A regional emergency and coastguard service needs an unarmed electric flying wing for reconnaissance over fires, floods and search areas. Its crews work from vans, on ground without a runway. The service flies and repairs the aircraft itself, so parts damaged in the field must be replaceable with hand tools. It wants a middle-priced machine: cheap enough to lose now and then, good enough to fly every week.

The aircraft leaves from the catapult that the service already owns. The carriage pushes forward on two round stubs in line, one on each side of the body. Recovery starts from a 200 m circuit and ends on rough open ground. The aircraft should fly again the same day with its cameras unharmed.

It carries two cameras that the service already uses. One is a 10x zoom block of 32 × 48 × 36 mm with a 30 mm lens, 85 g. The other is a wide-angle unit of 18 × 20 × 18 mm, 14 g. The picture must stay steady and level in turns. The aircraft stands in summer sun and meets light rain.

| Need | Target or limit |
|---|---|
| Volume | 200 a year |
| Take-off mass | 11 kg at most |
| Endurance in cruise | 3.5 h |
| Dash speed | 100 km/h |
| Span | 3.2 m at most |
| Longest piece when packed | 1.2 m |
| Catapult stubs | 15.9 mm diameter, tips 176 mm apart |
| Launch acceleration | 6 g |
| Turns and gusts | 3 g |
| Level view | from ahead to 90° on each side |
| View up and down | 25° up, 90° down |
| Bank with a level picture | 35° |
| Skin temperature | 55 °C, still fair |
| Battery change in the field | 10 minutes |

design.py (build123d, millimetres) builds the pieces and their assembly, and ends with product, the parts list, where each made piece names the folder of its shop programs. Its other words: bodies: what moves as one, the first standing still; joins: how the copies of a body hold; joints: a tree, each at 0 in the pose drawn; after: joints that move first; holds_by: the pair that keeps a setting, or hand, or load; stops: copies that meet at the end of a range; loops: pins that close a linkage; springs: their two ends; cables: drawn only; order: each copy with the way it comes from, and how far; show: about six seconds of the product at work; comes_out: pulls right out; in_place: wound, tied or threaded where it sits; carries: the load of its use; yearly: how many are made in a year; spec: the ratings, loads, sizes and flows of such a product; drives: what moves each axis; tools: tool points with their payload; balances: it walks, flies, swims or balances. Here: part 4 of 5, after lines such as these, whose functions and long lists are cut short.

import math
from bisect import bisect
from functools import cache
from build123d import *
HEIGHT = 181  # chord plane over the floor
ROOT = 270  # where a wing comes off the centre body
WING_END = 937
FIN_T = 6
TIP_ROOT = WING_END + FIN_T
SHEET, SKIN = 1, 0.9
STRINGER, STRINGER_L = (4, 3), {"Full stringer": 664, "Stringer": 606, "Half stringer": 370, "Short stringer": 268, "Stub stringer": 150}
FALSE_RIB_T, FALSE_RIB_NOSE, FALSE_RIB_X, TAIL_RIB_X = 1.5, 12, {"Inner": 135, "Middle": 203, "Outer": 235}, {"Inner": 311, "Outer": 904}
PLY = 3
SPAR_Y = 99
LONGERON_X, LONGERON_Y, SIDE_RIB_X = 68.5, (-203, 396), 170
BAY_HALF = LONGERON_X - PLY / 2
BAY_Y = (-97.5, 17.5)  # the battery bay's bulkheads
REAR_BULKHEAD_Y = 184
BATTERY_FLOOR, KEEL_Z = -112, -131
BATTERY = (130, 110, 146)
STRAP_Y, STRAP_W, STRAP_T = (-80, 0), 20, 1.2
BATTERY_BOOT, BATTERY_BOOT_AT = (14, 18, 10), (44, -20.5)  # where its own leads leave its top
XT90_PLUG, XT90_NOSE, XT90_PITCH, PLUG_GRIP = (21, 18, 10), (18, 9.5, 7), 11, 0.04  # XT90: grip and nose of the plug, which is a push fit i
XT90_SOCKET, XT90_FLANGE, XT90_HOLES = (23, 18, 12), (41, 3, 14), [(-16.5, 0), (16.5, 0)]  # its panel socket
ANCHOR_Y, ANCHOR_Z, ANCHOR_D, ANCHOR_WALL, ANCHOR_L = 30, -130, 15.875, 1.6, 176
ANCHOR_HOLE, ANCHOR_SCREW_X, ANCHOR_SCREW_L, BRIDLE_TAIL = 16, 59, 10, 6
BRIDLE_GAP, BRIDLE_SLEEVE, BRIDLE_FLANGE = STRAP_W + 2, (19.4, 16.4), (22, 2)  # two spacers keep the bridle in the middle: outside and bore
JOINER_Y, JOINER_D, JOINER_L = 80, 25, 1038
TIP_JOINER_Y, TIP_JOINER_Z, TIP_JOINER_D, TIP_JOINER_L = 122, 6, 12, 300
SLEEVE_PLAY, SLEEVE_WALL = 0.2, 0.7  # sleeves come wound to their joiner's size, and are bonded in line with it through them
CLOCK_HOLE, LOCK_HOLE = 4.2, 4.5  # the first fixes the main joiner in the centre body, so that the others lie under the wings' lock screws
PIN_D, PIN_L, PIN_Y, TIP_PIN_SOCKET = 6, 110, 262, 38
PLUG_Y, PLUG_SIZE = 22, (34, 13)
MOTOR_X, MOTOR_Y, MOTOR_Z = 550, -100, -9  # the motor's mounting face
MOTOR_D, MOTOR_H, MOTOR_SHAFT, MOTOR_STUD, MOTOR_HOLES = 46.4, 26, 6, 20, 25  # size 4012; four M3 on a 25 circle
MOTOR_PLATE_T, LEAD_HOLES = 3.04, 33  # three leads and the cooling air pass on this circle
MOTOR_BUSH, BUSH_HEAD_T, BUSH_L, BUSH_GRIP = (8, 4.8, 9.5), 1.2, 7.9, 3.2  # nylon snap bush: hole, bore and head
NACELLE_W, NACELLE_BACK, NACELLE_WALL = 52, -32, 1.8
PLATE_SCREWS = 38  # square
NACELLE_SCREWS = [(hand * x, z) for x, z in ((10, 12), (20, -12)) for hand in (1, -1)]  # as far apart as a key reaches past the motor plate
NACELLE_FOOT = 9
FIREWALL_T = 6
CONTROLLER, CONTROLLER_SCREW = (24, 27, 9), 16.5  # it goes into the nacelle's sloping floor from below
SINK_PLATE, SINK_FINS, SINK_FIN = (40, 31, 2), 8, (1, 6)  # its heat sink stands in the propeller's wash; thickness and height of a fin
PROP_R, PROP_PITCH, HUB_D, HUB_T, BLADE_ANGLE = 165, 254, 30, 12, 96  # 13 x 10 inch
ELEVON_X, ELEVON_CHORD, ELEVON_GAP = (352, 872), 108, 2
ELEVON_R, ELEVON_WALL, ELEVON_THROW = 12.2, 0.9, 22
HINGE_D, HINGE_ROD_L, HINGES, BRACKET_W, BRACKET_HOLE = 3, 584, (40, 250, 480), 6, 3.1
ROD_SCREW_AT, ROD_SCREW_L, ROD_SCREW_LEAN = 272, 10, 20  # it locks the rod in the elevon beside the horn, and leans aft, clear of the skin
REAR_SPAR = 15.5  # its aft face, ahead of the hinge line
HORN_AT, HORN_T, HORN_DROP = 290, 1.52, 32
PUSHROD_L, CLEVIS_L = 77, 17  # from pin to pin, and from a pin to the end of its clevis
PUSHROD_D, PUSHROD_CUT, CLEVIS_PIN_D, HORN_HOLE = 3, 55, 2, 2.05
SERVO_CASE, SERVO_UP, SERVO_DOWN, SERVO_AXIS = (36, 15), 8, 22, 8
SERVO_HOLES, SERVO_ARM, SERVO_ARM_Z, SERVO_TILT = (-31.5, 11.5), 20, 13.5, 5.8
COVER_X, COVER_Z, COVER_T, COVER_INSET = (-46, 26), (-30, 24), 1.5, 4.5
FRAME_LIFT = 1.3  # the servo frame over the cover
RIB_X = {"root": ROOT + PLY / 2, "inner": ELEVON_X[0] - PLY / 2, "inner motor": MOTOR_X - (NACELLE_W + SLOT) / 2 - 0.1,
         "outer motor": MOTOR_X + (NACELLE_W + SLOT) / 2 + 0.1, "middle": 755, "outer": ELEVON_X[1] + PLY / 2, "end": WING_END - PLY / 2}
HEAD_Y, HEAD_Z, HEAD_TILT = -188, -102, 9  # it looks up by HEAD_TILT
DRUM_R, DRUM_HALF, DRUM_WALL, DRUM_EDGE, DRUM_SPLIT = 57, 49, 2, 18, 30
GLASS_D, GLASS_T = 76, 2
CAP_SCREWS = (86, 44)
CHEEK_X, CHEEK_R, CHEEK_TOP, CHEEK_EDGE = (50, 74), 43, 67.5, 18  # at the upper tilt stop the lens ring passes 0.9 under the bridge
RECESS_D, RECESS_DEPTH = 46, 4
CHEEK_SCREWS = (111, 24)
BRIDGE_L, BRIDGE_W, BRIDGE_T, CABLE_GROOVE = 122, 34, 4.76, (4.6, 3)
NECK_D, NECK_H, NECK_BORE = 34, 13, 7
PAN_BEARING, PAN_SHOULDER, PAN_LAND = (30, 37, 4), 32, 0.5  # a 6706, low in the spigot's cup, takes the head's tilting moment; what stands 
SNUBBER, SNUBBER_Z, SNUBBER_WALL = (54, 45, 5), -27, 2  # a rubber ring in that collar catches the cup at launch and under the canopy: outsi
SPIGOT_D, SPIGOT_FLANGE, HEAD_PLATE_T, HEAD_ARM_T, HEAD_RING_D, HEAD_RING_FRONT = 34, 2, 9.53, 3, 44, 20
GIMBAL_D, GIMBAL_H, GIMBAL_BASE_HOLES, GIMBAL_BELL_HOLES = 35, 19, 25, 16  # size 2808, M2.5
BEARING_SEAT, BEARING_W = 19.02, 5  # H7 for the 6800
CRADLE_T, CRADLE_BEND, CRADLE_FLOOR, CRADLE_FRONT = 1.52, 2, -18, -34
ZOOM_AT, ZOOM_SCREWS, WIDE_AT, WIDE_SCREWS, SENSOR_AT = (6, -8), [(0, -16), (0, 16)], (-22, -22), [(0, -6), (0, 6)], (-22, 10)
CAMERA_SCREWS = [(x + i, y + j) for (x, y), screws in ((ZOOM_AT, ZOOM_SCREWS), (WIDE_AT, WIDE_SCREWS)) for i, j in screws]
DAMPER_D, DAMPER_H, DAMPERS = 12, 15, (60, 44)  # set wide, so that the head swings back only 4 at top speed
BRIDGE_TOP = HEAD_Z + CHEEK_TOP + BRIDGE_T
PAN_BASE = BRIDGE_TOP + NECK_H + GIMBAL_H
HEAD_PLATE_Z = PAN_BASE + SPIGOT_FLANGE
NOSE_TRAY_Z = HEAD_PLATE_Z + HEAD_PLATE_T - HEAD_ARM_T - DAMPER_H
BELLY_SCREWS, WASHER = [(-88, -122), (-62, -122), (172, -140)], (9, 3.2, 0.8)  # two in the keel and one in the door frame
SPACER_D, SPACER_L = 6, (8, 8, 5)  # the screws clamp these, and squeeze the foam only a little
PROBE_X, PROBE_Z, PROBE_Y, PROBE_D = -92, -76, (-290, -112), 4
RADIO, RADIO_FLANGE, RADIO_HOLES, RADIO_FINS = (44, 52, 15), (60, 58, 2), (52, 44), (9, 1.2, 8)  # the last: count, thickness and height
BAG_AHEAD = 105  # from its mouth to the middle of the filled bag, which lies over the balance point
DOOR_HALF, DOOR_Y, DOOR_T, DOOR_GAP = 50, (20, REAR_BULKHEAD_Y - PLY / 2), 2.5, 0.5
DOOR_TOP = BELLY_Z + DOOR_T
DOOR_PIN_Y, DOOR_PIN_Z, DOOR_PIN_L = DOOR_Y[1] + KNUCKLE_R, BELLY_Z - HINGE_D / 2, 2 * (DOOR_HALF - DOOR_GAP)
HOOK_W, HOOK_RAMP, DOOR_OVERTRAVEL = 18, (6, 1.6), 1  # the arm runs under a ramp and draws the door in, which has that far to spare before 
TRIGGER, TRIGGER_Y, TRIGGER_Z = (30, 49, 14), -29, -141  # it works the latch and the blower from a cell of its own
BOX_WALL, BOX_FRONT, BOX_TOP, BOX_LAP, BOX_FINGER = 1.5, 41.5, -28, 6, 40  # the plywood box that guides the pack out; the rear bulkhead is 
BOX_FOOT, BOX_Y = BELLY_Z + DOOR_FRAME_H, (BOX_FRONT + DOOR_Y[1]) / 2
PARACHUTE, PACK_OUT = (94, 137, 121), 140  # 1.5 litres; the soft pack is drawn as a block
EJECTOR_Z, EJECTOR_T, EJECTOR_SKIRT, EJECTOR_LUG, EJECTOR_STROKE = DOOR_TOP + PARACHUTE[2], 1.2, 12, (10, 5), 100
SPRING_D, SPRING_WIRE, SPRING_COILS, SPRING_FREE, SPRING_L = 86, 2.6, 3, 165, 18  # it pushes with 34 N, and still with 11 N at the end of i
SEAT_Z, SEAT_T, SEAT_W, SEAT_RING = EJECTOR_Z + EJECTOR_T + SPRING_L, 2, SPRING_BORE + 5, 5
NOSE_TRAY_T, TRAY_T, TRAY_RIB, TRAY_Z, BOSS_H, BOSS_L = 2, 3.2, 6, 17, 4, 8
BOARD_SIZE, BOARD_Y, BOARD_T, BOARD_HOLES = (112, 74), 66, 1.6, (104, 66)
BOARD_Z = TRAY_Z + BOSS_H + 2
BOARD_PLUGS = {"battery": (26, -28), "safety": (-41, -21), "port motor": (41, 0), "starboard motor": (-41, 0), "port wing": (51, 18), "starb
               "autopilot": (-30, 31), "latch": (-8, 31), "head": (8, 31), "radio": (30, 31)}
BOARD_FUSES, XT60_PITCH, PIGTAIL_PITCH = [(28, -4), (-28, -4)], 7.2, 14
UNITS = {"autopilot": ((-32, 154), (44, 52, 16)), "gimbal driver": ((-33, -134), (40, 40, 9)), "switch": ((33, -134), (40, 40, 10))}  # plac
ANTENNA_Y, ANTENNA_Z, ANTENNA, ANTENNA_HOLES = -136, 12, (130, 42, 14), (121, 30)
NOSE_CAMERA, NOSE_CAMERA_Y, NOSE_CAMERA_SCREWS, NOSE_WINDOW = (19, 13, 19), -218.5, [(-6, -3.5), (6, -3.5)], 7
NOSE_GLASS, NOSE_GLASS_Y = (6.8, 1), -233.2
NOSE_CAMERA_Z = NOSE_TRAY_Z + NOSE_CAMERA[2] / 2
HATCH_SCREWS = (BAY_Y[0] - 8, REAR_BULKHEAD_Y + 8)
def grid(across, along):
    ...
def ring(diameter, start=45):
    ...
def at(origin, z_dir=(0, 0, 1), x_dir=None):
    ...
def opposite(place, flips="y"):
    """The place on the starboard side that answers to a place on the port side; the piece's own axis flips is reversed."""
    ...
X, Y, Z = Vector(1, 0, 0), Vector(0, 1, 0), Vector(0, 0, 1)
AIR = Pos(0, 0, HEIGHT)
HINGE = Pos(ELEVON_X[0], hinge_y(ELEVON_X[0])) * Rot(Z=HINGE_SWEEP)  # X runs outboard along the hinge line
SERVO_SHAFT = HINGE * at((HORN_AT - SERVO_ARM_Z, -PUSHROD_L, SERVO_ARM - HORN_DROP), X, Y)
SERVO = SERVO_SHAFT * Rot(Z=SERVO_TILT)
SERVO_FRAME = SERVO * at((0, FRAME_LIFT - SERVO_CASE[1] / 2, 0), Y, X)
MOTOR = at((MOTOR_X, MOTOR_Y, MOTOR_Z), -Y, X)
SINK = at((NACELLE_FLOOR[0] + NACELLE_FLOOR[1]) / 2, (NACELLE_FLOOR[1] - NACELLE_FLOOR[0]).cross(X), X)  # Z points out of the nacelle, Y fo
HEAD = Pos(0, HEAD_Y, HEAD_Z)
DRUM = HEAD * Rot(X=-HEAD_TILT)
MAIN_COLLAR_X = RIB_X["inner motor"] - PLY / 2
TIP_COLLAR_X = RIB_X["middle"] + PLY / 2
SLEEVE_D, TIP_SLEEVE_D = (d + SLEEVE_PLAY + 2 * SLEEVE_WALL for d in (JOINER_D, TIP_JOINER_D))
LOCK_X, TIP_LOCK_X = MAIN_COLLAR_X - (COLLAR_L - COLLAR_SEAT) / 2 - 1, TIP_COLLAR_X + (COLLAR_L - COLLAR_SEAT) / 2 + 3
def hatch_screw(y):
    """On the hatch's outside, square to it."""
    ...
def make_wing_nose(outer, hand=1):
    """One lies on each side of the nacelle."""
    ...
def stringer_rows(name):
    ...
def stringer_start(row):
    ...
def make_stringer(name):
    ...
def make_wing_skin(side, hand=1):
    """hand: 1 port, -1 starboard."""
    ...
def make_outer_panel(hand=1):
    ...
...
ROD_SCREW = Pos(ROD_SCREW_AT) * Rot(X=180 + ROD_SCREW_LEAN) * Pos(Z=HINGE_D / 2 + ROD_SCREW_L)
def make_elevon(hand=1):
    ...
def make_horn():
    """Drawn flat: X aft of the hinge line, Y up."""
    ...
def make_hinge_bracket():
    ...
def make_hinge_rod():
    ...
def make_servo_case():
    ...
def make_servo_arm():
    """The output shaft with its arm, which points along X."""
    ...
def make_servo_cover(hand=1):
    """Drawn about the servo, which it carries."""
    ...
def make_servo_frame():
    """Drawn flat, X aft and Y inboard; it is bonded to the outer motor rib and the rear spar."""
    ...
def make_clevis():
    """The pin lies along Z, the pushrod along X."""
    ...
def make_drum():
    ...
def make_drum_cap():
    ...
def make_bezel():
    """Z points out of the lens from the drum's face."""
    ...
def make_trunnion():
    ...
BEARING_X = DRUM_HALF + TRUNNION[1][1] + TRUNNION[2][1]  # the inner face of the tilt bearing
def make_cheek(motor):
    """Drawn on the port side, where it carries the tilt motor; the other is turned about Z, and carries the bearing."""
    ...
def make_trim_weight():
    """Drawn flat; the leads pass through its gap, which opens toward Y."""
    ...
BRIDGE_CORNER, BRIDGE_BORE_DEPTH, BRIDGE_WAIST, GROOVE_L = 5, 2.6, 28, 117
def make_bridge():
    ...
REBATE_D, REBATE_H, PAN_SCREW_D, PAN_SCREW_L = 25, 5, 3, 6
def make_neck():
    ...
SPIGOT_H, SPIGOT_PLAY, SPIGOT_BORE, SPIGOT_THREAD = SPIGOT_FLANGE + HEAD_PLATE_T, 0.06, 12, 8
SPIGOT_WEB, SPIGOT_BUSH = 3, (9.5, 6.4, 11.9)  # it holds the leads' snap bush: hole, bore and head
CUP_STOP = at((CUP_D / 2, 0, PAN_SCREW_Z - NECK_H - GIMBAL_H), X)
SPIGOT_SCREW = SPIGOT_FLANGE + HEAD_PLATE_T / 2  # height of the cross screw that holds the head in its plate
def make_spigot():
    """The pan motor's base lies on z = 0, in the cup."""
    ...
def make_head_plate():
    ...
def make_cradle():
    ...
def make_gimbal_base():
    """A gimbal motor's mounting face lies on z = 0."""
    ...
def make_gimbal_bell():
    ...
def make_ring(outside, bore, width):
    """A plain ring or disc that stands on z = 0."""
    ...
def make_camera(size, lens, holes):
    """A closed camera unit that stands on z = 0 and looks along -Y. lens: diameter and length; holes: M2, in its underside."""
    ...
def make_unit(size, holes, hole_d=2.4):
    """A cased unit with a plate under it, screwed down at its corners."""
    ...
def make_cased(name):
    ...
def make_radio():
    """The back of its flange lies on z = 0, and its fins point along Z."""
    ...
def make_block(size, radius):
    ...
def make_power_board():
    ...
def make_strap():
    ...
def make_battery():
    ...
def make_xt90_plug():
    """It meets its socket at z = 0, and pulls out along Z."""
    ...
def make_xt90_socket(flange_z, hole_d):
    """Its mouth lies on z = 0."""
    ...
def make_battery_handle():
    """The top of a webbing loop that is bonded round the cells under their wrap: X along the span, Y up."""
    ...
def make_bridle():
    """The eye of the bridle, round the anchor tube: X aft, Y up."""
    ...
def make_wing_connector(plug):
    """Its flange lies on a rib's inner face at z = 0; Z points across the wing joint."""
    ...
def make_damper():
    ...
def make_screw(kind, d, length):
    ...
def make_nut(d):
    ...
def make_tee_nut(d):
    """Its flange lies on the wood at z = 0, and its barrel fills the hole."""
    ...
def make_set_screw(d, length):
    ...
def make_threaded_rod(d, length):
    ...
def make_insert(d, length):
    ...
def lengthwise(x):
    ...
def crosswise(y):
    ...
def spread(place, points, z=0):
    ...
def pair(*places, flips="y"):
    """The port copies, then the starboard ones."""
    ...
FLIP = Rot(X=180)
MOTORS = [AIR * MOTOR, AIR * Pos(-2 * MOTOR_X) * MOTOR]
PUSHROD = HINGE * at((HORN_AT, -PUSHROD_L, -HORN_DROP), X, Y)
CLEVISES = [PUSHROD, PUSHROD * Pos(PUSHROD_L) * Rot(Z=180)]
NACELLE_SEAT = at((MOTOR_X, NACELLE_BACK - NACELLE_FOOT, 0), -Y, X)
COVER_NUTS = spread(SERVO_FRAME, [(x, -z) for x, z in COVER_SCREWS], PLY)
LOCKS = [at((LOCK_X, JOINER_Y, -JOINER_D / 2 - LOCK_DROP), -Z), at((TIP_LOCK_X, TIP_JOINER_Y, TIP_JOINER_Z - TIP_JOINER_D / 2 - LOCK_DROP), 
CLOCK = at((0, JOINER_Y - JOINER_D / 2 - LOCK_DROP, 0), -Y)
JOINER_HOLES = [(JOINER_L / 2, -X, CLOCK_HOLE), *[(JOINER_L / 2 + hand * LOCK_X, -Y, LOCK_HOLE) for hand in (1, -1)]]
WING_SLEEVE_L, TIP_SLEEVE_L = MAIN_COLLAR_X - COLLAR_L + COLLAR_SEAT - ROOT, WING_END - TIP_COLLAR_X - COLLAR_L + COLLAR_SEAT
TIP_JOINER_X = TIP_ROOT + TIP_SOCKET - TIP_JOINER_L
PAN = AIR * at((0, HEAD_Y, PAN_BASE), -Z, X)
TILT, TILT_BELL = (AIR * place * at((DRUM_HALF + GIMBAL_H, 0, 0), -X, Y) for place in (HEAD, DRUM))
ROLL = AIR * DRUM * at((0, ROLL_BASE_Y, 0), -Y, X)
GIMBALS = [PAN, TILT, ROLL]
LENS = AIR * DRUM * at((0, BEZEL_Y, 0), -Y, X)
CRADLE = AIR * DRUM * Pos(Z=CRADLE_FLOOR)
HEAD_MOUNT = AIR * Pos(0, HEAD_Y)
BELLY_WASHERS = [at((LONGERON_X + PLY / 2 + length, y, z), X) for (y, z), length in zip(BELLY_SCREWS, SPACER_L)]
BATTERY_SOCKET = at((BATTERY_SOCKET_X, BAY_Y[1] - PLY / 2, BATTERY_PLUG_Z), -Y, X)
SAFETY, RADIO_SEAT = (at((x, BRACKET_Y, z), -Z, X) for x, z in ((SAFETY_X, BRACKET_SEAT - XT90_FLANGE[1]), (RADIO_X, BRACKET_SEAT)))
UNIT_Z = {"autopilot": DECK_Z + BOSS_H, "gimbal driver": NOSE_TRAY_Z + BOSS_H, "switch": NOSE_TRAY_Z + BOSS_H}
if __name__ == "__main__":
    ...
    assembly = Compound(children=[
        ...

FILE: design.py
        AIR * at((0, NOSE_GLASS_Y, NOSE_CAMERA_Z), -Y) * make_ring(NOSE_GLASS[0], 0, NOSE_GLASS[1]),  # Nose glass-1
        *[p * make_longeron() for p in pair(lengthwise(LONGERON_X), flips="z")],  # Longeron
        *[p * make_side_rib() for p in pair(lengthwise(SIDE_RIB_X), flips="z")],  # Side rib
        *[p * make_centre_rib() for p in pair(lengthwise(ROOT - PLY / 2), flips="z")],  # Centre rib
        *[p * make_false_rib("Inner") for p in pair(lengthwise(FALSE_RIB_X["Inner"]), flips="z")],  # Inner false rib
        *[p * make_false_rib("Middle") for p in pair(lengthwise(FALSE_RIB_X["Middle"]), flips="z")],  # Middle false rib
        *[p * make_false_rib("Outer") for p in pair(lengthwise(FALSE_RIB_X["Outer"]), flips="z")],  # Outer false rib
        AIR * crosswise(SPAR_Y) * make_centre_spar(),  # Centre spar-1
        AIR * crosswise(BAY_Y[0]) * make_bay_bulkhead(0),  # Front bulkhead-1
        AIR * crosswise(BAY_Y[1]) * make_bay_bulkhead(1),  # Middle bulkhead-1
        AIR * crosswise(REAR_BULKHEAD_Y) * make_rear_bulkhead(),  # Rear bulkhead-1
        AIR * Pos(Z=BATTERY_FLOOR - PLY / 2) * make_battery_tray(),  # Battery tray-1
        AIR * Pos(Z=NOSE_TRAY_Z) * make_nose_tray(),  # Nose tray-1

        HEAD_MOUNT * Pos(Z=SNUBBER_Z) * make_snubber(),  # Snubber-1
        AIR * Pos(Z=TRAY_Z) * make_avionics_tray(),  # Avionics tray-1
        AIR * make_safety_bracket(),  # Safety bracket-1
        AIR * make_radio_bracket(),  # Radio bracket-1
        AIR * make_hatch_block(0),  # Front hatch block-1
        AIR * make_hatch_block(1),  # Rear hatch block-1
        *[AIR * hatch_screw(y) * Pos(Z=-SKIN - 0.05) * make_insert(3, 4) for y in HATCH_SCREWS],  # Hatch insert
        *[AIR * hatch_screw(y) * make_screw("ISO7380", 3, 6) for y in HATCH_SCREWS],  # Hatch screw
        AIR * at((-ROOT, JOINER_Y, 0), X, Y) * make_tube(SLEEVE_D, JOINER_D + SLEEVE_PLAY, 2 * ROOT, [(ROOT, -X, LOCK_HOLE)]),  # Centre sleeve-1
        AIR * at((0, JOINER_Y, 0), X, Y) * make_centre_collar(),  # Centre collar-1
        AIR * at((-JOINER_L / 2, JOINER_Y, 0), X, Y) * make_tube(JOINER_D, JOINER_D - 3, JOINER_L, JOINER_HOLES),  # Main joiner-1
        *[p * make_wing_connector(False) for p in pair(at((ROOT - PLY, PLUG_Y, 0), X, Y), flips="x")],  # Wing socket

        AIR * make_wing_skin(1),  # Port upper skin-1
        AIR * make_wing_skin(-1),  # Port lower skin-1
        AIR * make_wing_skin(1, -1),  # Starboard upper skin-1
        AIR * make_wing_skin(-1, -1),  # Starboard lower skin-1
        AIR * make_wing_nose(False),  # Port inner nose strip-1
        AIR * make_wing_nose(True),  # Port outer nose strip-1
        AIR * make_wing_nose(False, -1),  # Starboard inner nose strip-1
        AIR * make_wing_nose(True, -1),  # Starboard outer nose strip-1
        *[p * make_stringer("Full stringer") for p in pair(*map(stringer_start, stringer_rows("Full stringer")))],  # Full stringer
        *[p * make_stringer("Stringer") for p in pair(*map(stringer_start, stringer_rows("Stringer")))],  # Stringer
        *[p * make_stringer("Half stringer") for p in pair(*map(stringer_start, stringer_rows("Half stringer")))],  # Half stringer
        *[p * make_stringer("Short stringer") for p in pair(*map(stringer_start, stringer_rows("Short stringer")))],  # Short stringer
        *[p * make_stringer("Stub stringer") for p in pair(*map(stringer_start, stringer_rows("Stub stringer")))],  # Stub stringer
        *[p * make_tail_rib("Inner") for p in pair(lengthwise(TAIL_RIB_X["Inner"]), flips="z")],  # Inner tail rib
        *[p * make_tail_rib("Outer") for p in pair(lengthwise(TAIL_RIB_X["Outer"]), flips="z")],  # Outer tail rib
        *[p * make_rib("root") for p in pair(lengthwise(RIB_X["root"]), flips="z")],  # Root rib
        *[p * make_rib("inner") for p in pair(lengthwise(RIB_X["inner"]), flips="z")],  # Inner rib
        *[p * make_rib("inner motor") for p in pair(lengthwise(RIB_X["inner motor"]), flips="z")],  # Inner motor rib
        *[p * make_rib("outer motor") for p in pair(lengthwise(RIB_X["outer motor"]), flips="z")],  # Outer motor rib
        *[p * make_rib("middle") for p in pair(lengthwise(RIB_X["middle"]), flips="z")],  # Middle rib
        *[p * make_rib("outer") for p in pair(lengthwise(RIB_X["outer"]), flips="z")],  # Outer rib
        *[p * make_rib("end") for p in pair(lengthwise(RIB_X["end"]), flips="z")],  # End rib
        *[p * make_spar_web() for p in pair(crosswise(SPAR_Y), flips="z")],  # Spar web
        *[p * make_spar_cap(1) for p in pair(crosswise(SPAR_Y), flips="z")],  # Upper spar cap
        *[p * make_spar_cap(-1) for p in pair(crosswise(SPAR_Y), flips="z")],  # Lower spar cap
        *[p * make_rear_spar() for p in pair(HINGE * crosswise(-REAR_SPAR - PLY / 2), flips="z")],  # Rear spar
        *[p * make_firewall() for p in pair(crosswise(NACELLE_BACK + FIREWALL_T / 2), flips="z")],  # Firewall
        *[p * make_tube(SLEEVE_D, JOINER_D + SLEEVE_PLAY, WING_SLEEVE_L) for p in pair(at((ROOT, JOINER_Y, 0), X, Y))],  # Wing sleeve
        *[p * make_tube(TIP_SLEEVE_D, TIP_JOINER_D + SLEEVE_PLAY, TIP_SLEEVE_L) for p in pair(at((WING_END, TIP_JOINER_Y, TIP_JOINER_Z), -X, Y))],  # Tip sleeve
        *[p * make_collar(JOINER_D, MAIN_COLLAR_X - LOCK_X) for p in pair(at((MAIN_COLLAR_X, JOINER_Y, 0), -X, -Y), flips="x")],  # Main collar
        *[p * make_collar(TIP_JOINER_D, TIP_LOCK_X - TIP_COLLAR_X) for p in pair(at((TIP_COLLAR_X, TIP_JOINER_Y, TIP_JOINER_Z), X, Y), flips="x")],  # Tip collar
        *[p * make_insert(4, 6) for p in (*pair(*LOCKS), AIR * CLOCK)],  # Lock insert
        *[p * make_screw("ISO4762", 4, 12) for p in (*pair(*LOCKS), AIR * CLOCK)],  # Lock screw
        *[p * make_tube(PIN_D, 0, PIN_L) for p in pair(at((ELEVON_X[0], PIN_Y, 0), -X, Y), at((TIP_ROOT + TIP_PIN_SOCKET, PIN_Y, 0), -X, Y))],  # Locating pin
        *[p * make_wing_connector(True) for p in pair(at((ROOT + PLY, PLUG_Y, 0), -X, -Y), flips="x")],  # Wing plug
        *[p * make_fin() for p in pair(lengthwise(WING_END + FIN_T / 2), flips="z")],  # Fin
        AIR * make_outer_panel(),  # Port outer panel-1
        AIR * make_outer_panel(-1),  # Starboard outer panel-1
        *[p * make_tube(TIP_JOINER_D, TIP_JOINER_D - 2, TIP_JOINER_L, [(TIP_LOCK_X - TIP_JOINER_X, -Y, LOCK_HOLE)]) for p in pair(at((TIP_JOINER_X, TIP_JOINER_Y, TIP_JOINER_Z), X, Y), flips="x")],  # Tip joiner

        AIR * HINGE * make_elevon(),  # Port elevon-1
        AIR * opposite(HINGE, "x") * make_elevon(-1),  # Starboard elevon-1
        *[p * make_horn() for p in pair(HINGE * lengthwise(HORN_AT), flips="z")],  # Horn
        *[p * make_hinge_bracket() for p in pair(*[HINGE * Pos(s) for s in HINGES], flips="x")],  # Hinge bracket
        *[p * make_hinge_rod() for p in pair(HINGE * lengthwise(1.5))],  # Hinge rod
        *[p * make_insert(3, 4) for p in pair(HINGE * ROD_SCREW)],  # Rod insert
        *[p * make_set_screw(3, ROD_SCREW_L) for p in pair(HINGE * ROD_SCREW)],  # Rod screw
        *[p * make_servo_frame() for p in (AIR * SERVO_FRAME, AIR * opposite(SERVO_FRAME * Pos(Z=PLY), "z"))],  # Servo frame
        AIR * SERVO * make_servo_cover(),  # Port servo cover-1
        AIR * opposite(SERVO) * make_servo_cover(-1),  # Starboard servo cover-1
        *[p * make_tee_nut(2) for p in pair(*COVER_NUTS)],  # Cover nut
        *[p * make_screw("ISO4762", 2, 8) for p in pair(*[nut * Pos(Z=-PLY - FRAME_LIFT - COVER_T) * FLIP for nut in COVER_NUTS])],  # Cover screw
        *[p * make_servo_case() for p in (*pair(SERVO), AIR * LATCH)],  # Servo
        *[p * make_servo_arm() for p in (*pair(SERVO_SHAFT * Rot(Z=-90)), AIR * LATCH * Rot(Z=-90))],  # Servo arm
        *[p * Pos(x) * make_screw("TAPPING", 2.2, 9.5) for p in (*pair(SERVO * Pos(Z=2)), AIR * LATCH * FLIP) for x in SERVO_HOLES],  # Servo screw
        *[p * make_clevis() for p in pair(*CLEVISES)],  # Clevis
        *[p * Pos(Z=-2.5) * make_ring(CLEVIS_PIN_D, 0, 5) for p in pair(*CLEVISES)],  # Clevis pin
        *[p * make_nut(PUSHROD_D) for p in pair(*[clevis * at((CLEVIS_L, 0, 0), X) for clevis in CLEVISES])],  # Clevis nut
        *[p * make_threaded_rod(PUSHROD_D, PUSHROD_CUT) for p in pair(PUSHROD * at(((PUSHROD_L + PUSHROD_CUT) / 2, 0, 0), X))],  # Pushrod

        *[AIR * Pos(hand * MOTOR_X) * make_nacelle() for hand in (1, -1)],  # Nacelle
        *[p * make_screw("ISO4762", 3, 16) for p in pair(*spread(NACELLE_SEAT, NACELLE_SCREWS))],  # Nacelle screw
        *[p * FLIP * make_tee_nut(3) for p in pair(*spread(NACELLE_SEAT, NACELLE_SCREWS, -NACELLE_FOOT - FIREWALL_T))],  # Firewall nut
        *[AIR * Pos(hand * MOTOR_X) * SINK * make_controller() for hand in (1, -1)],  # Speed controller
        *[p * make_screw("TAPPING", 2.2, 9.5) for p in pair(*[Pos(MOTOR_X) * SINK * Pos(x, 0, SINK_PLATE[2]) for x in (CONTROLLER_SCREW, -CONTROLLER_SCREW)])],  # Controller screw
        *[p * make_motor_plate() for p in MOTORS],  # Motor plate
        *[p * make_insert(3, 4) for motor in MOTORS for p in spread(motor, grid(PLATE_SCREWS, PLATE_SCREWS), -MOTOR_PLATE_T)],  # Nacelle insert
        *[p * make_screw("ISO7380", 3, 8) for motor in MOTORS for p in spread(motor, grid(PLATE_SCREWS, PLATE_SCREWS))],  # Plate screw
        *[p * make_motor_base() for p in MOTORS],  # Motor base
        *[p * make_windings(39.6, 17, 6, 21) for p in MOTORS],  # Motor stator
        *[p * Pos(Z=z) * make_ring(14, 8.06, 4) for p in MOTORS for z in (1, MOTOR_H - 7)],  # Motor bearing
        *[p * make_motor_bell() for p in MOTORS],  # Motor rotor
        *[p * FLIP * make_screw("ISO4762", 3, 6) for motor in MOTORS for p in spread(motor, ring(MOTOR_HOLES, 0), -MOTOR_PLATE_T)],  # Motor screw
        *[p * Pos(Z=MOTOR_H) * Rot(Z=BLADE_ANGLE) * make_propeller() for p in MOTORS],  # Propeller
        *[p * Pos(Z=MOTOR_H + HUB_T) * make_hub_cone() for p in MOTORS],  # Hub cone

        *[p * make_damper() for p in spread(HEAD_MOUNT, grid(*DAMPERS), NOSE_TRAY_Z)],  # Damper
        *[p * FLIP * make_screw("ISO7380", 3, 6) for p in spread(HEAD_MOUNT, grid(*DAMPERS), NOSE_TRAY_Z - NOSE_TRAY_T)],  # Damper screw
        HEAD_MOUNT * Pos(Z=HEAD_PLATE_Z) * make_head_plate(),  # Head plate-1
        *[p * make_screw("ISO7380", 3, 6) for p in spread(HEAD_MOUNT, grid(*DAMPERS), HEAD_PLATE_Z + HEAD_PLATE_T)],  # Head plate screw
        HEAD_MOUNT * Pos(Z=PAN_BASE) * make_spigot(),  # Spigot-1
        *[p * make_snap_bush(*MOTOR_BUSH) for p in (*spread(MOTORS[0], ring(LEAD_HOLES)[:3]), *spread(MOTORS[1], [(-x, y) for x, y in ring(LEAD_HOLES)[:3]]))],  # Snap bush
        HEAD_MOUNT * Pos(Z=PAN_BASE + SPIGOT_H) * make_snap_bush(*SPIGOT_BUSH),  # Spigot bush-1
        HEAD_MOUNT * Pos(Z=PAN_BASE) * CUP_STOP * make_screw("ISO7380", PAN_SCREW_D, PAN_SCREW_L),  # Pan stop screw-1
        HEAD_MOUNT * Pos(Z=BRIDGE_TOP + PAN_LAND) * make_ring(PAN_BEARING[1], 34.4, PAN_BEARING[2]),  # Pan bearing outer-1
        HEAD_MOUNT * Pos(Z=BRIDGE_TOP + PAN_LAND) * make_ring(34.3, PAN_BEARING[0], PAN_BEARING[2]),  # Pan bearing inner-1
        HEAD_MOUNT * at((0, HEAD_RING_D / 2, PAN_BASE + SPIGOT_SCREW), Y) * make_screw("ISO4762", 3, 12),  # Spigot screw-1
        *[p * make_gimbal_base() for p in GIMBALS],  # Gimbal motor base
        *[p * make_windings(29, 15, 6, 14) for p in GIMBALS],  # Gimbal stator
        *[p * Pos(Z=1) * make_ring(18, 8.6, 2) for p in GIMBALS],  # Gimbal encoder
        *[p * Pos(Z=z) * make_ring(12, 8.06, 3.5) for p in GIMBALS for z in (3.2, 11)],  # Gimbal bearing
        *[p * make_gimbal_bell() for p in (PAN, TILT_BELL, ROLL)],  # Gimbal rotor
        *[p * FLIP * make_screw("ISO4762", 2.5, 6) for motor in GIMBALS for p in spread(motor, ring(GIMBAL_BASE_HOLES), -2)],  # Gimbal base screw
        *[p * make_screw("ISO4762", 2.5, 18) for p in spread(PAN, ring(GIMBAL_BELL_HOLES), GIMBAL_H + NECK_H + BRIDGE_T - BRIDGE_BORE_DEPTH)],  # Neck screw
        *[p * make_screw("ISO4762", 2.5, 5) for motor, wall in ((TILT_BELL, DRUM_WALL), (ROLL, CRADLE_T)) for p in spread(motor, ring(GIMBAL_BELL_HOLES), GIMBAL_H + wall)],  # Rotor screw
        HEAD_MOUNT * Pos(Z=BRIDGE_TOP) * Rot(Z=-90) * make_neck(),  # Neck-1
        HEAD_MOUNT * Pos(Z=BRIDGE_TOP - BRIDGE_T) * make_bridge(),  # Bridge-1
        AIR * HEAD * make_cheek(True),  # Motor cheek-1
        AIR * HEAD * Rot(Z=180) * make_cheek(False),  # Bearing cheek-1
        AIR * HEAD * at((RECESS_DEPTH + DRUM_WALL - CHEEK_X[1], 0, 0), X, Y) * make_trim_weight(),  # Trim weight-1
        *[p * make_insert(3, 4) for p in spread(AIR * HEAD, grid(*CHEEK_SCREWS), CHEEK_TOP)],  # Cheek insert
        *[p * make_screw("ISO10642", 3, 10) for p in spread(HEAD_MOUNT, grid(*CHEEK_SCREWS), BRIDGE_TOP)],  # Bridge screw
        AIR * HEAD * at((-BEARING_X, 0, 0), -X) * make_ring(19, 13, BEARING_W),  # Tilt bearing outer-1
        AIR * HEAD * at((-BEARING_X, 0, 0), -X) * make_ring(12.9, 10, BEARING_W),  # Tilt bearing inner-1
        AIR * DRUM * at((DRUM_WALL - DRUM_HALF, 0, 0), -X) * make_trunnion(),  # Trunnion-1
        AIR * DRUM * make_drum(),  # Drum-1
        AIR * DRUM * make_drum_cap(),  # Drum cap-1
        *[p * make_screw("TAPPING", 2.2, 9.5) for p in spread(AIR * DRUM * at((0, DRUM_SPLIT + 2, 0), Y, X), grid(*CAP_SCREWS))],  # Cap screw
        LENS * make_bezel(),  # Bezel-1
        LENS * Pos(Z=-GLASS_T) * make_ring(GLASS_D, 0, GLASS_T),  # Window-1
        AIR * DRUM * make_cradle(),  # Cradle-1
        CRADLE * Pos(*ZOOM_AT) * make_camera((32, 48, 36), (30, 10), ZOOM_SCREWS),  # Zoom camera-1
        CRADLE * Pos(*WIDE_AT) * make_camera((18, 20, 18), (14, 9), WIDE_SCREWS),  # Wide camera-1
        CRADLE * Pos(*SENSOR_AT) * make_block((14, 14, 4), 0.5),  # Gyro sensor-1
        *[p * FLIP * make_screw("ISO4762", 2, 5) for p in (*spread(CRADLE, CAMERA_SCREWS, -CRADLE_T), *spread(AIR * Pos(0, NOSE_CAMERA_Y), NOSE_CAMERA_SCREWS, NOSE_TRAY_Z - NOSE_TRAY_T))],  # Camera screw
        AIR * Pos(0, NOSE_CAMERA_Y, NOSE_TRAY_Z) * make_camera(NOSE_CAMERA, (8, 5), NOSE_CAMERA_SCREWS),  # Forward camera-1

        AIR * make_fairing(),  # Belly fairing-1
        *[p * FLIP * make_ring(SPACER_D, WASHER[1], SPACER_L[0]) for p in pair(*BELLY_WASHERS[:2])],  # Front spacer
        *[p * FLIP * make_ring(SPACER_D, WASHER[1], SPACER_L[2]) for p in pair(BELLY_WASHERS[2])],  # Rear spacer
        *[p * make_ring(*WASHER) for p in pair(*BELLY_WASHERS)],  # Fairing washer
        *[p * Pos(Z=WASHER[2]) * make_screw("ISO7380", 3, 16) for p in pair(*BELLY_WASHERS[:2])],  # Front fairing screw
        *[p * Pos(Z=WASHER[2]) * make_screw("ISO7380", 3, 12) for p in pair(BELLY_WASHERS[2])],  # Rear fairing screw
        AIR * make_probe_holder(),  # Probe holder-1
        AIR * make_door_frame(),  # Door frame-1
        *[p * make_insert(3, 4) for p in pair(BELLY_WASHERS[2] * Pos(Z=-SPACER_L[2]))],  # Frame insert
        *[p * make_box_wall() for p in pair(lengthwise(DOOR_HALF + BOX_WALL / 2), flips="z")],  # Box wall
        AIR * crosswise(BOX_FRONT - BOX_WALL / 2) * make_box_front(),  # Box front-1
        AIR * Pos(0, BOX_Y, SEAT_Z) * make_spring_seat(),  # Spring seat-1
        AIR * Pos(0, BOX_Y, SEAT_Z - SPRING_L) * make_ring(SPRING_D, SPRING_D - 2 * SPRING_WIRE, SPRING_L),  # Ejector spring-1
        AIR * Pos(0, BOX_Y, EJECTOR_Z) * make_ejector_plate(),  # Ejector plate-1
        AIR * at((0, ANCHOR_Y, ANCHOR_Z), X) * make_anchor_tube(),  # Anchor tube-1
        *[p * make_anchor_bush() for p in pair(at((BAY_HALF, ANCHOR_Y, ANCHOR_Z), -X, -Y), flips="x")],  # Anchor bush
        *[p * make_bridle_spacer() for p in pair(at((BRIDLE_GAP / 2, ANCHOR_Y, ANCHOR_Z), X))],  # Bridle spacer
        *[p * make_insert(3, 4) for p in pair(ANCHOR_SCREW)],  # Anchor insert
        *[p * make_set_screw(3, ANCHOR_SCREW_L) for p in pair(ANCHOR_SCREW)],  # Anchor screw
        AIR * TRIGGER_PLACE * make_unit(TRIGGER, TRIGGER_HOLES),  # Parachute trigger-1
        *[p * make_screw("TAPPING", 2.2, 9.5) for p in spread(AIR * TRIGGER_PLACE, grid(*TRIGGER_HOLES), 2)],  # Trigger screw
        *[p * make_tee_nut(3) for p in pair(*[at((BAY_HALF, y, z), -X, Y) for y, z in BELLY_SCREWS[:2]])],  # Fairing nut
        AIR * make_door(),  # Parachute door-1
        AIR * DOOR_PIN * make_door_pin(),  # Door pin-1
        AIR * Pos(0, BOX_Y, DOOR_TOP) * make_block(PARACHUTE, 12),  # Parachute-1
        AIR * Pos(0, ANCHOR_Y, ANCHOR_Z) * lengthwise(0) * make_bridle(),  # Bridle-1
        AIR * at((PROBE_X, PROBE_Y[1], PROBE_Z), -Y, X) * make_probe(),  # Airspeed probe-1
        AIR * SAFETY * make_xt90_socket(0, 3.2),  # Safety socket-1
        AIR * SAFETY * make_xt90_plug(),  # Safety plug-1
        *[p * make_screw("TAPPING", 2.9, 9.5) for p in spread(AIR * SAFETY, XT90_HOLES)],  # Safety screw

        AIR * Pos(0, sum(BAY_Y) / 2, BATTERY_FLOOR) * make_battery(),  # Battery-1
        AIR * Pos(Z=BATTERY_FLOOR + BATTERY[2]) * crosswise(sum(BAY_Y) / 2) * make_battery_handle(),  # Battery handle-1
        AIR * BATTERY_SOCKET * make_xt90_plug(),  # Battery plug-1
        AIR * BATTERY_SOCKET * make_xt90_socket(PLY, 3),  # Battery socket-1
        *[p * make_screw("ISO10642", 3, 6) for p in spread(AIR * BATTERY_SOCKET, XT90_HOLES)],  # Socket screw
        *[AIR * Pos(Z=BATTERY_FLOOR + (BATTERY[2] - PLY) / 2) * crosswise(y) * make_strap() for y in STRAP_Y],  # Battery strap
        AIR * Pos(0, BOARD_Y, BOARD_Z) * make_power_board(),  # Power board-1
        *[p * make_screw("TAPPING", 2.9, 9.5) for p in spread(AIR * Pos(0, BOARD_Y), grid(*BOARD_HOLES), BOARD_Z + BOARD_T)],  # Board screw
        AIR * Pos(*UNITS["autopilot"][0], UNIT_Z["autopilot"]) * make_cased("autopilot"),  # Autopilot-1
        AIR * RADIO_SEAT * make_radio(),  # Radio-1
        *[p * make_screw("TAPPING", 2.2, 9.5) for p in spread(AIR * RADIO_SEAT, grid(*RADIO_HOLES), RADIO_FLANGE[2])],  # Radio screw
        AIR * Pos(*UNITS["gimbal driver"][0], UNIT_Z["gimbal driver"]) * make_cased("gimbal driver"),  # Gimbal driver-1
        AIR * Pos(*UNITS["switch"][0], UNIT_Z["switch"]) * make_cased("switch"),  # Network hub-1
        *[p * make_screw("TAPPING", 2.2, 9.5) for name in UNITS for p in spread(AIR, unit_screws(name), UNIT_Z[name] + 2)],  # Unit screw
        AIR * Pos(0, ANTENNA_Y, ANTENNA_Z) * make_unit(ANTENNA, ANTENNA_HOLES, 3.2),  # Navigation antenna-1
        *[p * make_screw("TAPPING", 2.9, 9.5) for p in spread(AIR * Pos(0, ANTENNA_Y), grid(*ANTENNA_HOLES), ANTENNA_Z + 2)],  # Antenna screw
    ])


# Words for the product's lists

def world(place, *point):
    return list((AIR * place * Pos(*point)).position)


def way(place, axis):
    """A place's own axis in the aircraft's frame."""
    return (place * Pos(axis)).position - place.position


def copies(name, first, last=None):
    return [f"{name}-{k}" for k in range(first, (last or first) + 1)]


def of(hand, name, count=1):
    """The copies of one side; hand: 1 port, -1 starboard."""
    return copies(name, 1, count) if hand > 0 else copies(name, count + 1, 2 * count)


def put(names, direction=None, travel=40, hand=1):
    step = {"put": [names] if isinstance(names, str) else names}
    return step if direction is None else {**step, "from": [hand * direction.X, direction.Y, direction.Z], "travel": travel}


def group(name, *group_steps):
    return {"group": name, "steps": list(group_steps)}


def joined(how, first, *others):
    return [[first, other, how] for other in others]


def tapped(d, pitch, holes, start, end):
    return [{"male": False, "d": d, "pitch": pitch, "from": [x, y, start], "to": [x, y, end]} for x, y in holes]


def made(material, finish, *names):
    return {name: {"folder": name.lower().replace(" ", "_"), "material": material, "finish": finish} for name in names}


def bought(what, material, finish, grams, **more):
    return {"bought": what, "material": material, "finish": finish, "grams": grams, **more}


def cable(d, colour, *points, hand=1):
    """A point is x, y, z in the aircraft's frame; a direction, and the body that carries it, may follow."""
    places = [Vector(*point[:3]) for point in points]
    through = []
    for k, (point, place) in enumerate(zip(points, places)):
        before, after = (place - places[max(k - 1, 0)]), (places[min(k + 1, len(places) - 1)] - place)
        heading = next((v for v in point[3:] if isinstance(v, Vector)), sum((v.normalized() for v in (before, after) if v.length), Vector()))
        body = next((v for v in point[3:] if isinstance(v, str)), "airframe")
        through.append([body, [hand * place.X, place.Y, place.Z + HEIGHT], list(Vector(hand * heading.X, heading.Y, heading.Z).normalized())])
    return {"d": d, "finish": f"{colour} rubber", "through": through}


def on(place, *point):
    return tuple((place * Pos(*point)).position)


def plug(name, rise, across=0):
    x, y = BOARD_PLUGS[name]
    return x + across, BOARD_Y + y, BOARD_Z + BOARD_T + rise


SIDES = {1: "Port", -1: "Starboard"}
RIBS = [f"{name.capitalize()} rib" for name in RIB_X]
FALSE_RIBS, TAIL_RIBS = [f"{name} false rib" for name in FALSE_RIB_X], [f"{name} tail rib" for name in TAIL_RIB_X]
GREY, DARK, WOOD = "#9c9c9a paint", "#2a2c2e paint", "birch"
BARE, BRIGHT, BLACK = "#d8d8d2 plastic", "aluminium", "black plastic"
MOTOR_NAME = "brushless outrunner motor 4012, 450 rpm a volt, 6S, 550 W"
GIMBAL_NAME = "brushless gimbal motor 2808, 90 rpm a volt, 1 A, hollow shaft, with centring recess and magnetic encoder"
SERVO_NAME = "digital wing servo 6 to 7.4 V, 1.5 N m, metal gears 300:1, with arm"
BATTERY_NAME = "lithium-ion battery 6S9P 21.6 V 45 Ah, with protection board, thermistor, webbing handle and two silicone leads"

BAG_NAME = f"landing bag 660 x 600 x 330 of coated ripstop nylon, 100 litres, with vents that lift at 5 kPa and a mouth plate bonded {BAG_AHEAD} behind its middle, packed"
AUTOPILOT_LEAD_Z = UNIT_Z["autopilot"] + UNITS["autopilot"][1][2] / 2
GIMBAL_FIXED = ("Gimbal motor base", "Gimbal stator", "Gimbal encoder")


def gimbal_fixed(k):
    return [f"{name}-{k}" for name in GIMBAL_FIXED] + copies("Gimbal bearing", 2 * k - 1, 2 * k)


def gimbal(k):
    return [*gimbal_fixed(k), f"Gimbal rotor-{k}"]


def gimbal_screws(k):
    return copies("Gimbal base screw", 4 * k - 3, 4 * k)


def wing_bodies(hand):
    side = SIDES[hand]
    return {f"{side.lower()} propeller": [*of(hand, "Propeller"), *of(hand, "Motor rotor"), *of(hand, "Hub cone")],
            f"{side.lower()} elevon": [f"{side} elevon-1", *of(hand, "Horn"), *of(hand, "Hinge rod"), *of(hand, "Rod insert"), *of(hand, "Rod screw")],
            f"{side.lower()} servo arm": of(hand, "Servo arm"),
            f"{side.lower()} pushrod": [*of(hand, "Pushrod"), *of(hand, "Clevis", 2), *of(hand, "Clevis pin", 2), *of(hand, "Clevis nut", 2)]}


def stringers(hand):
    """Each row of STRINGERS, with its copy."""
    return [entry for name in STRINGER_L for rows in [stringer_rows(name)] for entry in zip(rows, of(hand, name, len(rows)))]


def wing_joins(hand):
    side = SIDES[hand]
    one = lambda *names: [copy for name in names for copy in of(hand, name)]
    upper, lower, panel = f"{side} upper skin-1", f"{side} lower skin-1", f"{side} outer panel-1"
    wing_pin, tip_pin = of(hand, "Locating pin", 2)
    return [
        *joined("glue", *one("Spar web", "Upper spar cap", "Lower spar cap", *RIBS)),
        *joined("glue", upper, lower, *one("Upper spar cap", "Rear spar", "Firewall", *RIBS, *TAIL_RIBS)),
        *joined("glue", lower, *one("Lower spar cap", "Rear spar", "Firewall", *RIBS, *TAIL_RIBS)),
        *[[upper if row[0] > 0 else lower, name, "glue"] for row, name in stringers(hand)],
        *joined("glue", f"{side} inner nose strip-1", upper, lower, *one("Root rib", "Inner rib", "Inner motor rib")),
        *joined("glue", f"{side} outer nose strip-1", upper, lower, *one("Outer motor rib", "Middle rib", "Outer rib", "End rib")),
        *joined("glue", *one("Rear spar", "Inner motor rib", "Outer motor rib", "Middle rib", "Servo frame"), *of(hand, "Hinge bracket", 3)),
        *joined("glue", *one("Firewall", "Inner motor rib", "Outer motor rib")), *joined("press", *one("Firewall"), *of(hand, "Firewall nut", 4)),
        *joined("glue", *one("Servo frame", "Outer motor rib")), *joined("press", *one("Servo frame"), *of(hand, "Cover nut", 4)),
        *joined("glue", *one("Wing sleeve", "Root rib", "Inner rib", "Main collar")),
        *joined("glue", *one("Tip sleeve", "Outer rib", "End rib", "Tip collar")),
        *joined("glue", *one("Main collar", "Inner motor rib")), *joined("glue", *one("Tip collar", "Middle rib")),
        *joined("glue", wing_pin, *one("Root rib", "Inner rib")),
        *joined("glue", *one("Wing plug", "Root rib")), *joined("glue", *one("Wing socket", "Centre rib")),  # bonded while they are mated
        *joined("glue", panel, tip_pin, *one("Fin", "Tip joiner")),
        *joined("glue", f"{side} elevon-1", *one("Horn")), *joined("press", f"{side} elevon-1", *one("Rod insert")),
        *joined("snap", *one("Motor plate"), *of(hand, "Snap bush", 3)),
        *[[a, b, "press"] for a, b in zip(one("Main collar", "Tip collar"), of(hand, "Lock insert", 2))],  # all inserts are knurled and melted in
        *joined("press", *one("Nacelle"), *of(hand, "Nacelle insert", 4)),
        *[[a, b, "press"] for a, b in zip(of(hand, "Clevis", 2), of(hand, "Clevis pin", 2))],  # the pin is fast in one leaf, and the other springs off it
        *joined("glue", *one("Longeron"), *[f"{name}-1" for name in ("Front bulkhead", "Middle bulkhead", "Rear bulkhead", "Battery tray", "Nose tray", "Avionics tray")]),
        *joined("press", *one("Longeron"), *of(hand, "Fairing nut", 2)),
        *joined("glue", *one("Anchor bush", "Longeron", "Box wall")), *joined("press", *one("Anchor bush", "Anchor insert")), *joined("press", "Door frame-1", *one("Frame insert")),
        *joined("glue", *one("Box wall", "Bridle spacer"), "Box front-1", "Spring seat-1", "Middle bulkhead-1", "Rear bulkhead-1", "Door frame-1"),
        *[join for name in ("Centre spar-1", "Centre sleeve-1", "Upper shell-1", "Lower shell-1") for join in joined("glue", name, *one("Longeron", "Side rib", "Centre rib", *FALSE_RIBS))],
        *joined("glue", "Radio bracket-1" if hand > 0 else "Safety bracket-1", "Lower shell-1", *one("Longeron", "Side rib")),
        *joined("glue", "Hatch rim-1", *one("Longeron")), *joined("press", "Hatch rim-1", *of(hand, "Rim insert", 3)),
    ]


def hinge(name, on_body, moves, place, axis, hand=1, **more):
    origin, direction = world(place), way(place, axis)
    return {"name": name, "type": "hinge", "on": on_body, "moves": moves, "at": [hand * origin[0], *origin[1:]], "axis": [direction.X, hand * direction.Y, hand * direction.Z], **more}


DOOR_PUSHED_IN = -round(math.degrees(DOOR_OVERTRAVEL / (DOOR_PIN_Y - DOOR_Y[0] - DOOR_GAP)), 2)
SERVO_THROW = round(math.degrees(math.asin(HORN_DROP / SERVO_ARM * math.sin(math.radians(ELEVON_THROW)))))


def wing_joints(hand):
    side = SIDES[hand].lower()
    return [hinge(f"{side} propeller", "airframe", f"{side} propeller", Pos((hand - 1) * MOTOR_X) * MOTOR, Z),
            hinge(f"{side} servo", "airframe", f"{side} servo arm", SERVO_SHAFT, Z, hand, range=[-SERVO_THROW, SERVO_THROW]),
            hinge(f"{side} clevis", f"{side} servo arm", f"{side} pushrod", PUSHROD, Z, hand),
            hinge(f"{side} elevon", "airframe", f"{side} elevon", HINGE, X, hand)]


def wing_loop(hand):
    side = SIDES[hand].lower()
    pin = hinge("", "", "", CLEVISES[1], Z, hand)
    return {"between": [f"{side} pushrod", f"{side} elevon"], "at": pin["at"], "axis": pin["axis"]}


def wing_order(hand):
    side = SIDES[hand]
    one = lambda *names: [copy for name in names for copy in of(hand, name)]
    fit = lambda names, direction=None, travel=40: put(names, direction, travel, hand)
    aft, outboard, down = way(HINGE, Y), way(HINGE, X), way(SERVO, -Y)
    wing_pin, tip_pin = of(hand, "Locating pin", 2)
    main_insert, tip_insert = of(hand, "Lock insert", 2)
    (front_clevis, rear_clevis), (front_nut, rear_nut) = of(hand, "Clevis", 2), of(hand, "Clevis nut", 2)
    return [
        group(f"{side} motor bay", fit(one("Firewall")), fit(of(hand, "Firewall nut", 4), Y), fit(one("Inner motor rib"), -X), fit(one("Outer motor rib"), X)),
        group(f"{side} servo frame", fit(one("Servo frame")), fit(of(hand, "Cover nut", 4), -down)),
        group(f"{side} elevon", fit(f"{side} elevon-1"), fit(one("Horn"), -Z), fit(one("Rod insert"), way(HINGE * ROD_SCREW, Z))),
        group(f"{side} servo", fit(f"{side} servo cover-1"), fit(one("Servo", "Servo arm"), -down), fit(of(hand, "Servo screw", 2), outboard, 10)),
        group(f"{side} pushrod", fit(one("Pushrod")), fit(front_nut, -aft), fit(rear_nut, aft), fit(front_clevis, -aft), fit(rear_clevis, aft)),
        group(f"{side} motor", fit(one("Motor plate")), fit(of(hand, "Snap bush", 3), -Y),
              fit([*one("Motor base", "Motor stator", "Motor rotor"), *of(hand, "Motor bearing", 2)], -Y), fit(of(hand, "Motor screw", 4), Y)),
        group(f"{side} wing",
              fit(one("Spar web")), fit(one("Inner rib", "Middle rib", "Outer rib"), Z, 70), fit(f"@{side} motor bay", Z, 70),
              fit(one("Root rib"), -X), fit(one("End rib"), X), fit(one("Main collar", "Tip collar"), Z, 70), fit([main_insert, tip_insert], -Z),
              fit(one("Wing sleeve"), -X, 260), fit(one("Tip sleeve"), X, 190), fit(one("Wing plug"), X, 20),
              fit(one("Upper spar cap"), Z), fit(one("Lower spar cap"), -Z), fit(one("Rear spar"), Y, 160), fit(of(hand, "Hinge bracket", 3), aft),
              fit(f"@{side} servo frame", -Z),
              fit([f"{side} inner nose strip-1", f"{side} outer nose strip-1"], -Y), *[fit(name, way(stringer_start(row), Y) * row[0]) for row, name in stringers(hand)],
              fit(f"{side} upper skin-1", Z, 70), fit(one(*TAIL_RIBS), -Z), fit(wing_pin, -X, 100), fit(f"{side} lower skin-1", -Z, 70),
              {"put": [f"@{side} elevon"], "path": [[hand * 14 * aft.X, 14 * aft.Y, 0], [0, 130, 0]]}, fit(one("Hinge rod"), outboard, 600), fit(one("Rod screw"), way(HINGE * ROD_SCREW, Z)),
              fit(f"@{side} servo", down), fit(of(hand, "Cover screw", 4), down), fit(f"@{side} pushrod", -Z), fit(of(hand, "Clevis pin", 2), outboard, 10),
              fit(one("Nacelle"), -Y, 70), fit(of(hand, "Nacelle insert", 4), -Y), fit(of(hand, "Nacelle screw", 4), -Y, 90),
              fit(one("Speed controller"), way(SINK, Z)), fit(of(hand, "Controller screw", 2), way(SINK, Z)),
              fit(f"@{side} motor", -Y), fit(of(hand, "Plate screw", 4), -Y)),
        group(f"{side} tip", fit(f"{side} outer panel-1"), fit([*one("Tip joiner"), tip_pin], -X, 130), fit(one("Fin"), -X, 200)),
    ]


def wing_cables(hand):
    (_, y, z), (signal_x, signal_y, signal_z) = plug("port motor", 4), plug_top("port wing")
    socket = ROOT - PLY - 10
    pad = lambda x, y: on(Pos(MOTOR_X) * SINK, x, y, -CONTROLLER[2])
    run = lambda d, colour, *points: cable(d, colour, *points, hand=hand)
    leads = []
    for colour, k in (("red", hand), ("black", -hand)):
        lane = PLUG_Y + 6 + 3 * k
        leads += [run(3.5, colour, (BOARD_SIZE[0] / 2 - 6, y + k * XT60_PITCH / 2, z, X), (LONGERON_X + 4, y + k * XT60_PITCH / 2, z, X), (120, 44 + 3 * k, 12), (SIDE_RIB_X, lane, 0, X), (socket, lane, 0, X)),
                  run(3.5, colour, (ROOT + PLY + 10, lane, 0, X), (RIB_X["inner"], lane, 0, X), (RIB_X["inner motor"], 14 + 2 * k, -3, X),
                      (MOTOR_X + 2 * k, NACELLE_BACK + 12, -4, -Y), (MOTOR_X + 2 * k, NACELLE_BACK - PLY, -4, -Y), (*pad(4 * k, 0), way(SINK, Z) - Y))]
    leads += [run(3, "black", (*pad(i / 2 + (j < 0) * 5, 11), -way(SINK, Z) - Y), (MOTOR_X + i, MOTOR_Y + BUSH_L, MOTOR_Z + j, -Y), (MOTOR_X + i, MOTOR_Y - 6, MOTOR_Z + j, -Y))
              for i, j in ring(LEAD_HOLES)[:3]]
    return leads + [
        run(3, "grey", (signal_x, signal_y, signal_z, X), (LONGERON_X + 4, signal_y, signal_z - 2, X), (120, 56, 4), (SIDE_RIB_X, PLUG_Y - 8, 0, X), (socket, PLUG_Y - 8, 0, X)),
        run(2, "white", (ROOT + PLY + 10, PLUG_Y - 10, 0, X), (RIB_X["inner"], PLUG_Y - 10, 2, X), (RIB_X["inner motor"], 8, 6, X), (MOTOR_X, NACELLE_BACK + 12, 3, -Y), (MOTOR_X, NACELLE_BACK - PLY, 3, -Y),
            (*pad(0, 5), way(SINK, Z) - Y)),
        run(3, "orange", (ROOT + PLY + 10, PLUG_Y - 4, 0, X), (RIB_X["inner"], PLUG_Y - 4, 7), (RIB_X["inner motor"], 36, 8, X), (RIB_X["outer motor"], 50, 4), (620, SPAR_Y, 0, Y),
            (*on(SERVO, SERVO_AXIS - SERVO_CASE[0], 4, -18), way(SERVO, X))),
    ]


def head_cable(colour, unit_x, lane, side, *rest):
    """From a unit in the nose through the pan axis and along the bridge into the cheek on one side."""
    groove = CHEEK_TOP + CABLE_GROOVE[1] / 2
    return cable(2.2, colour, (unit_x, -152, 4.5, -Y), (unit_x, -158, 12, Z), (unit_x * 0.9, -159, 17), (unit_x / 2, -174, 25), (-1.2 * side, HEAD_Y + lane, 14, -Z), (-1.2 * side, HEAD_Y + lane, PAN_BASE, -Z),
                 (*on(HEAD, -1.2 * side, lane, groove + 7), -Z, "yoke"), (*on(HEAD, 6 * side, lane, groove), X * side, "yoke"), (*on(HEAD, 50 * side, lane, groove), X * side, "yoke"),
                 (*on(HEAD, 56.5 * side, lane, groove - 7), -Z, "yoke"), *rest)


def through_trunnion(lane):
    return [(*on(HEAD, -65, lane, 18), -Z, "yoke"), (*on(HEAD, -65, lane, 6.5), -Z, "yoke"), (*on(HEAD, -58.5, lane, 0), X, "yoke"), (*on(DRUM, -47, lane, 0), X, "drum")]


def plug_top(name):
    return plug(name, 8.5)


def socket_pin(k):
    return on(BATTERY_SOCKET, k * XT90_PITCH / 2, 0, -XT90_SOCKET[1])


def battery_lead(colour, k):
    """From the battery's boot round to its plug, with slack to pull that out."""
    (x, y), lane = BATTERY_BOOT_AT, k * XT90_PITCH / 2
    return cable(4.4, colour, (x - BATTERY_BOOT[0] / 2, y + lane, BATTERY_PLUG_Z - 1, -X), (-6, y + lane - 1.5, BATTERY_PLUG_Z - 1, -X), (*on(BATTERY_SOCKET, lane, 0, XT90_PLUG[1]), Y))


def autopilot_pin(across):
    (x, y), (_, length, _) = UNITS["autopilot"]
    return x + across, y - length / 2 + 2, AUTOPILOT_LEAD_Z


def radio_pin(across, end):
    return on(RADIO_SEAT, across - RADIO[0] / 4, -end * RADIO[1] / 3, 2 - RADIO[2])


product = {
    "name": "Twin-motor flying wing with camera head",
    "yearly": 200,
    "balances": True,  # it flies; on its belly the propellers would touch the floor, so the safety plug stays out there
    "pieces": {
        **made("ABS", GREY, "Upper shell", "Lower shell", "Port upper skin", "Port lower skin", "Starboard upper skin", "Starboard lower skin"),
        **made("foam", "#9c9c9a plastic", "Port outer panel", "Starboard outer panel"),
        **made("foam", "#2a2c2e plastic", "Belly fairing", "Front landing pad", "Rear landing pad", "Blower seal"),
        **made("rubber EPDM", "black rubber", "Snubber"),
        **made("spruce", "pine", *STRINGER_L),
        **made("plywood", WOOD, *RIBS, *FALSE_RIBS, *TAIL_RIBS, "Longeron", "Side rib", "Centre rib", "Centre spar", "Front bulkhead", "Middle bulkhead", "Rear bulkhead", "Battery tray", "Spar web", "Rear spar",
                             "Firewall", "Servo frame", "Box wall", "Box front"),
        **made("plywood", GREY, "Fin"),
        **made("PA12", GREY, "Hatch", "Bag lid", "Port elevon", "Starboard elevon", "Port servo cover", "Starboard servo cover"),
        **made("PA12", DARK, "Nacelle", "Probe holder", "Door frame", "Parachute door", "Drum", "Drum cap", "Motor cheek", "Bearing cheek"),
        **made("PA12", BARE, "Nose tray", "Avionics tray", "Front hatch block", "Rear hatch block", "Main collar", "Tip collar", "Centre collar", "Hinge bracket", "Hatch rim",
               "Safety bracket", "Radio bracket", "Anchor bush", "Bridle spacer", "Spring seat", "Ejector plate", "Centre nose strip", *[f"{side} {part} nose strip" for side in SIDES.values() for part in ("inner", "outer")]),
        **made("aluminium 6061-T6", "dark grey anodised aluminium", "Motor plate", "Bridge", "Neck", "Bezel", "Anchor tube"),
        **made("aluminium 6061-T6", BRIGHT, "Hub cone", "Head plate", "Spigot", "Trunnion"),
        **made("aluminium 5052-H32", "black anodised aluminium", "Cradle"),
        **made("stainless steel 304", "stainless steel", "Horn", "Hinge rod", "Door pin", "Trim weight", "Ejector spring"),
        **made("FR4", "green plastic", "Power board"),
        "Main joiner": bought("carbon tube 25 x 22, cut to length and cross-drilled", "carbon fibre", BLACK, 178),
        "Tip joiner": bought("carbon tube 12 x 10, cut to length and cross-drilled", "carbon fibre", BLACK, 16),
        "Centre sleeve": bought("glass-fibre sleeve for a 25 wing tube, 540 long, cross-drilled", "glass fibre", BARE, 58),
        "Wing sleeve": bought("glass-fibre sleeve for a 25 wing tube, 235 long", "glass fibre", BARE, 25),
        "Tip sleeve": bought("glass-fibre sleeve for a 12 wing tube, 165 long", "glass fibre", BARE, 9),
        "Locating pin": bought("carbon rod 6 x 110", "carbon fibre", BLACK, 5),
        "Upper spar cap": bought("pultruded carbon strip 10 x 1.2, upper", "carbon fibre", BLACK, 12),
        "Lower spar cap": bought("pultruded carbon strip 10 x 1.2, lower", "carbon fibre", BLACK, 12),
        "Wing socket": bought("keyed wing socket, 2 power contacts 40 A and 4 signal contacts", "PA6", BLACK, 8),
        "Wing plug": bought("keyed wing plug, 2 power contacts 40 A and 4 signal contacts", "PA6", BLACK, 8),
        "Motor base": bought(MOTOR_NAME, "aluminium", "black anodised aluminium", 24, threads=tapped(3, 0.5, ring(MOTOR_HOLES, 0), 0, 4)),
        "Motor stator": bought(MOTOR_NAME, "copper", "copper", 76),
        "Motor bearing": bought(MOTOR_NAME, "steel", "steel", 2),
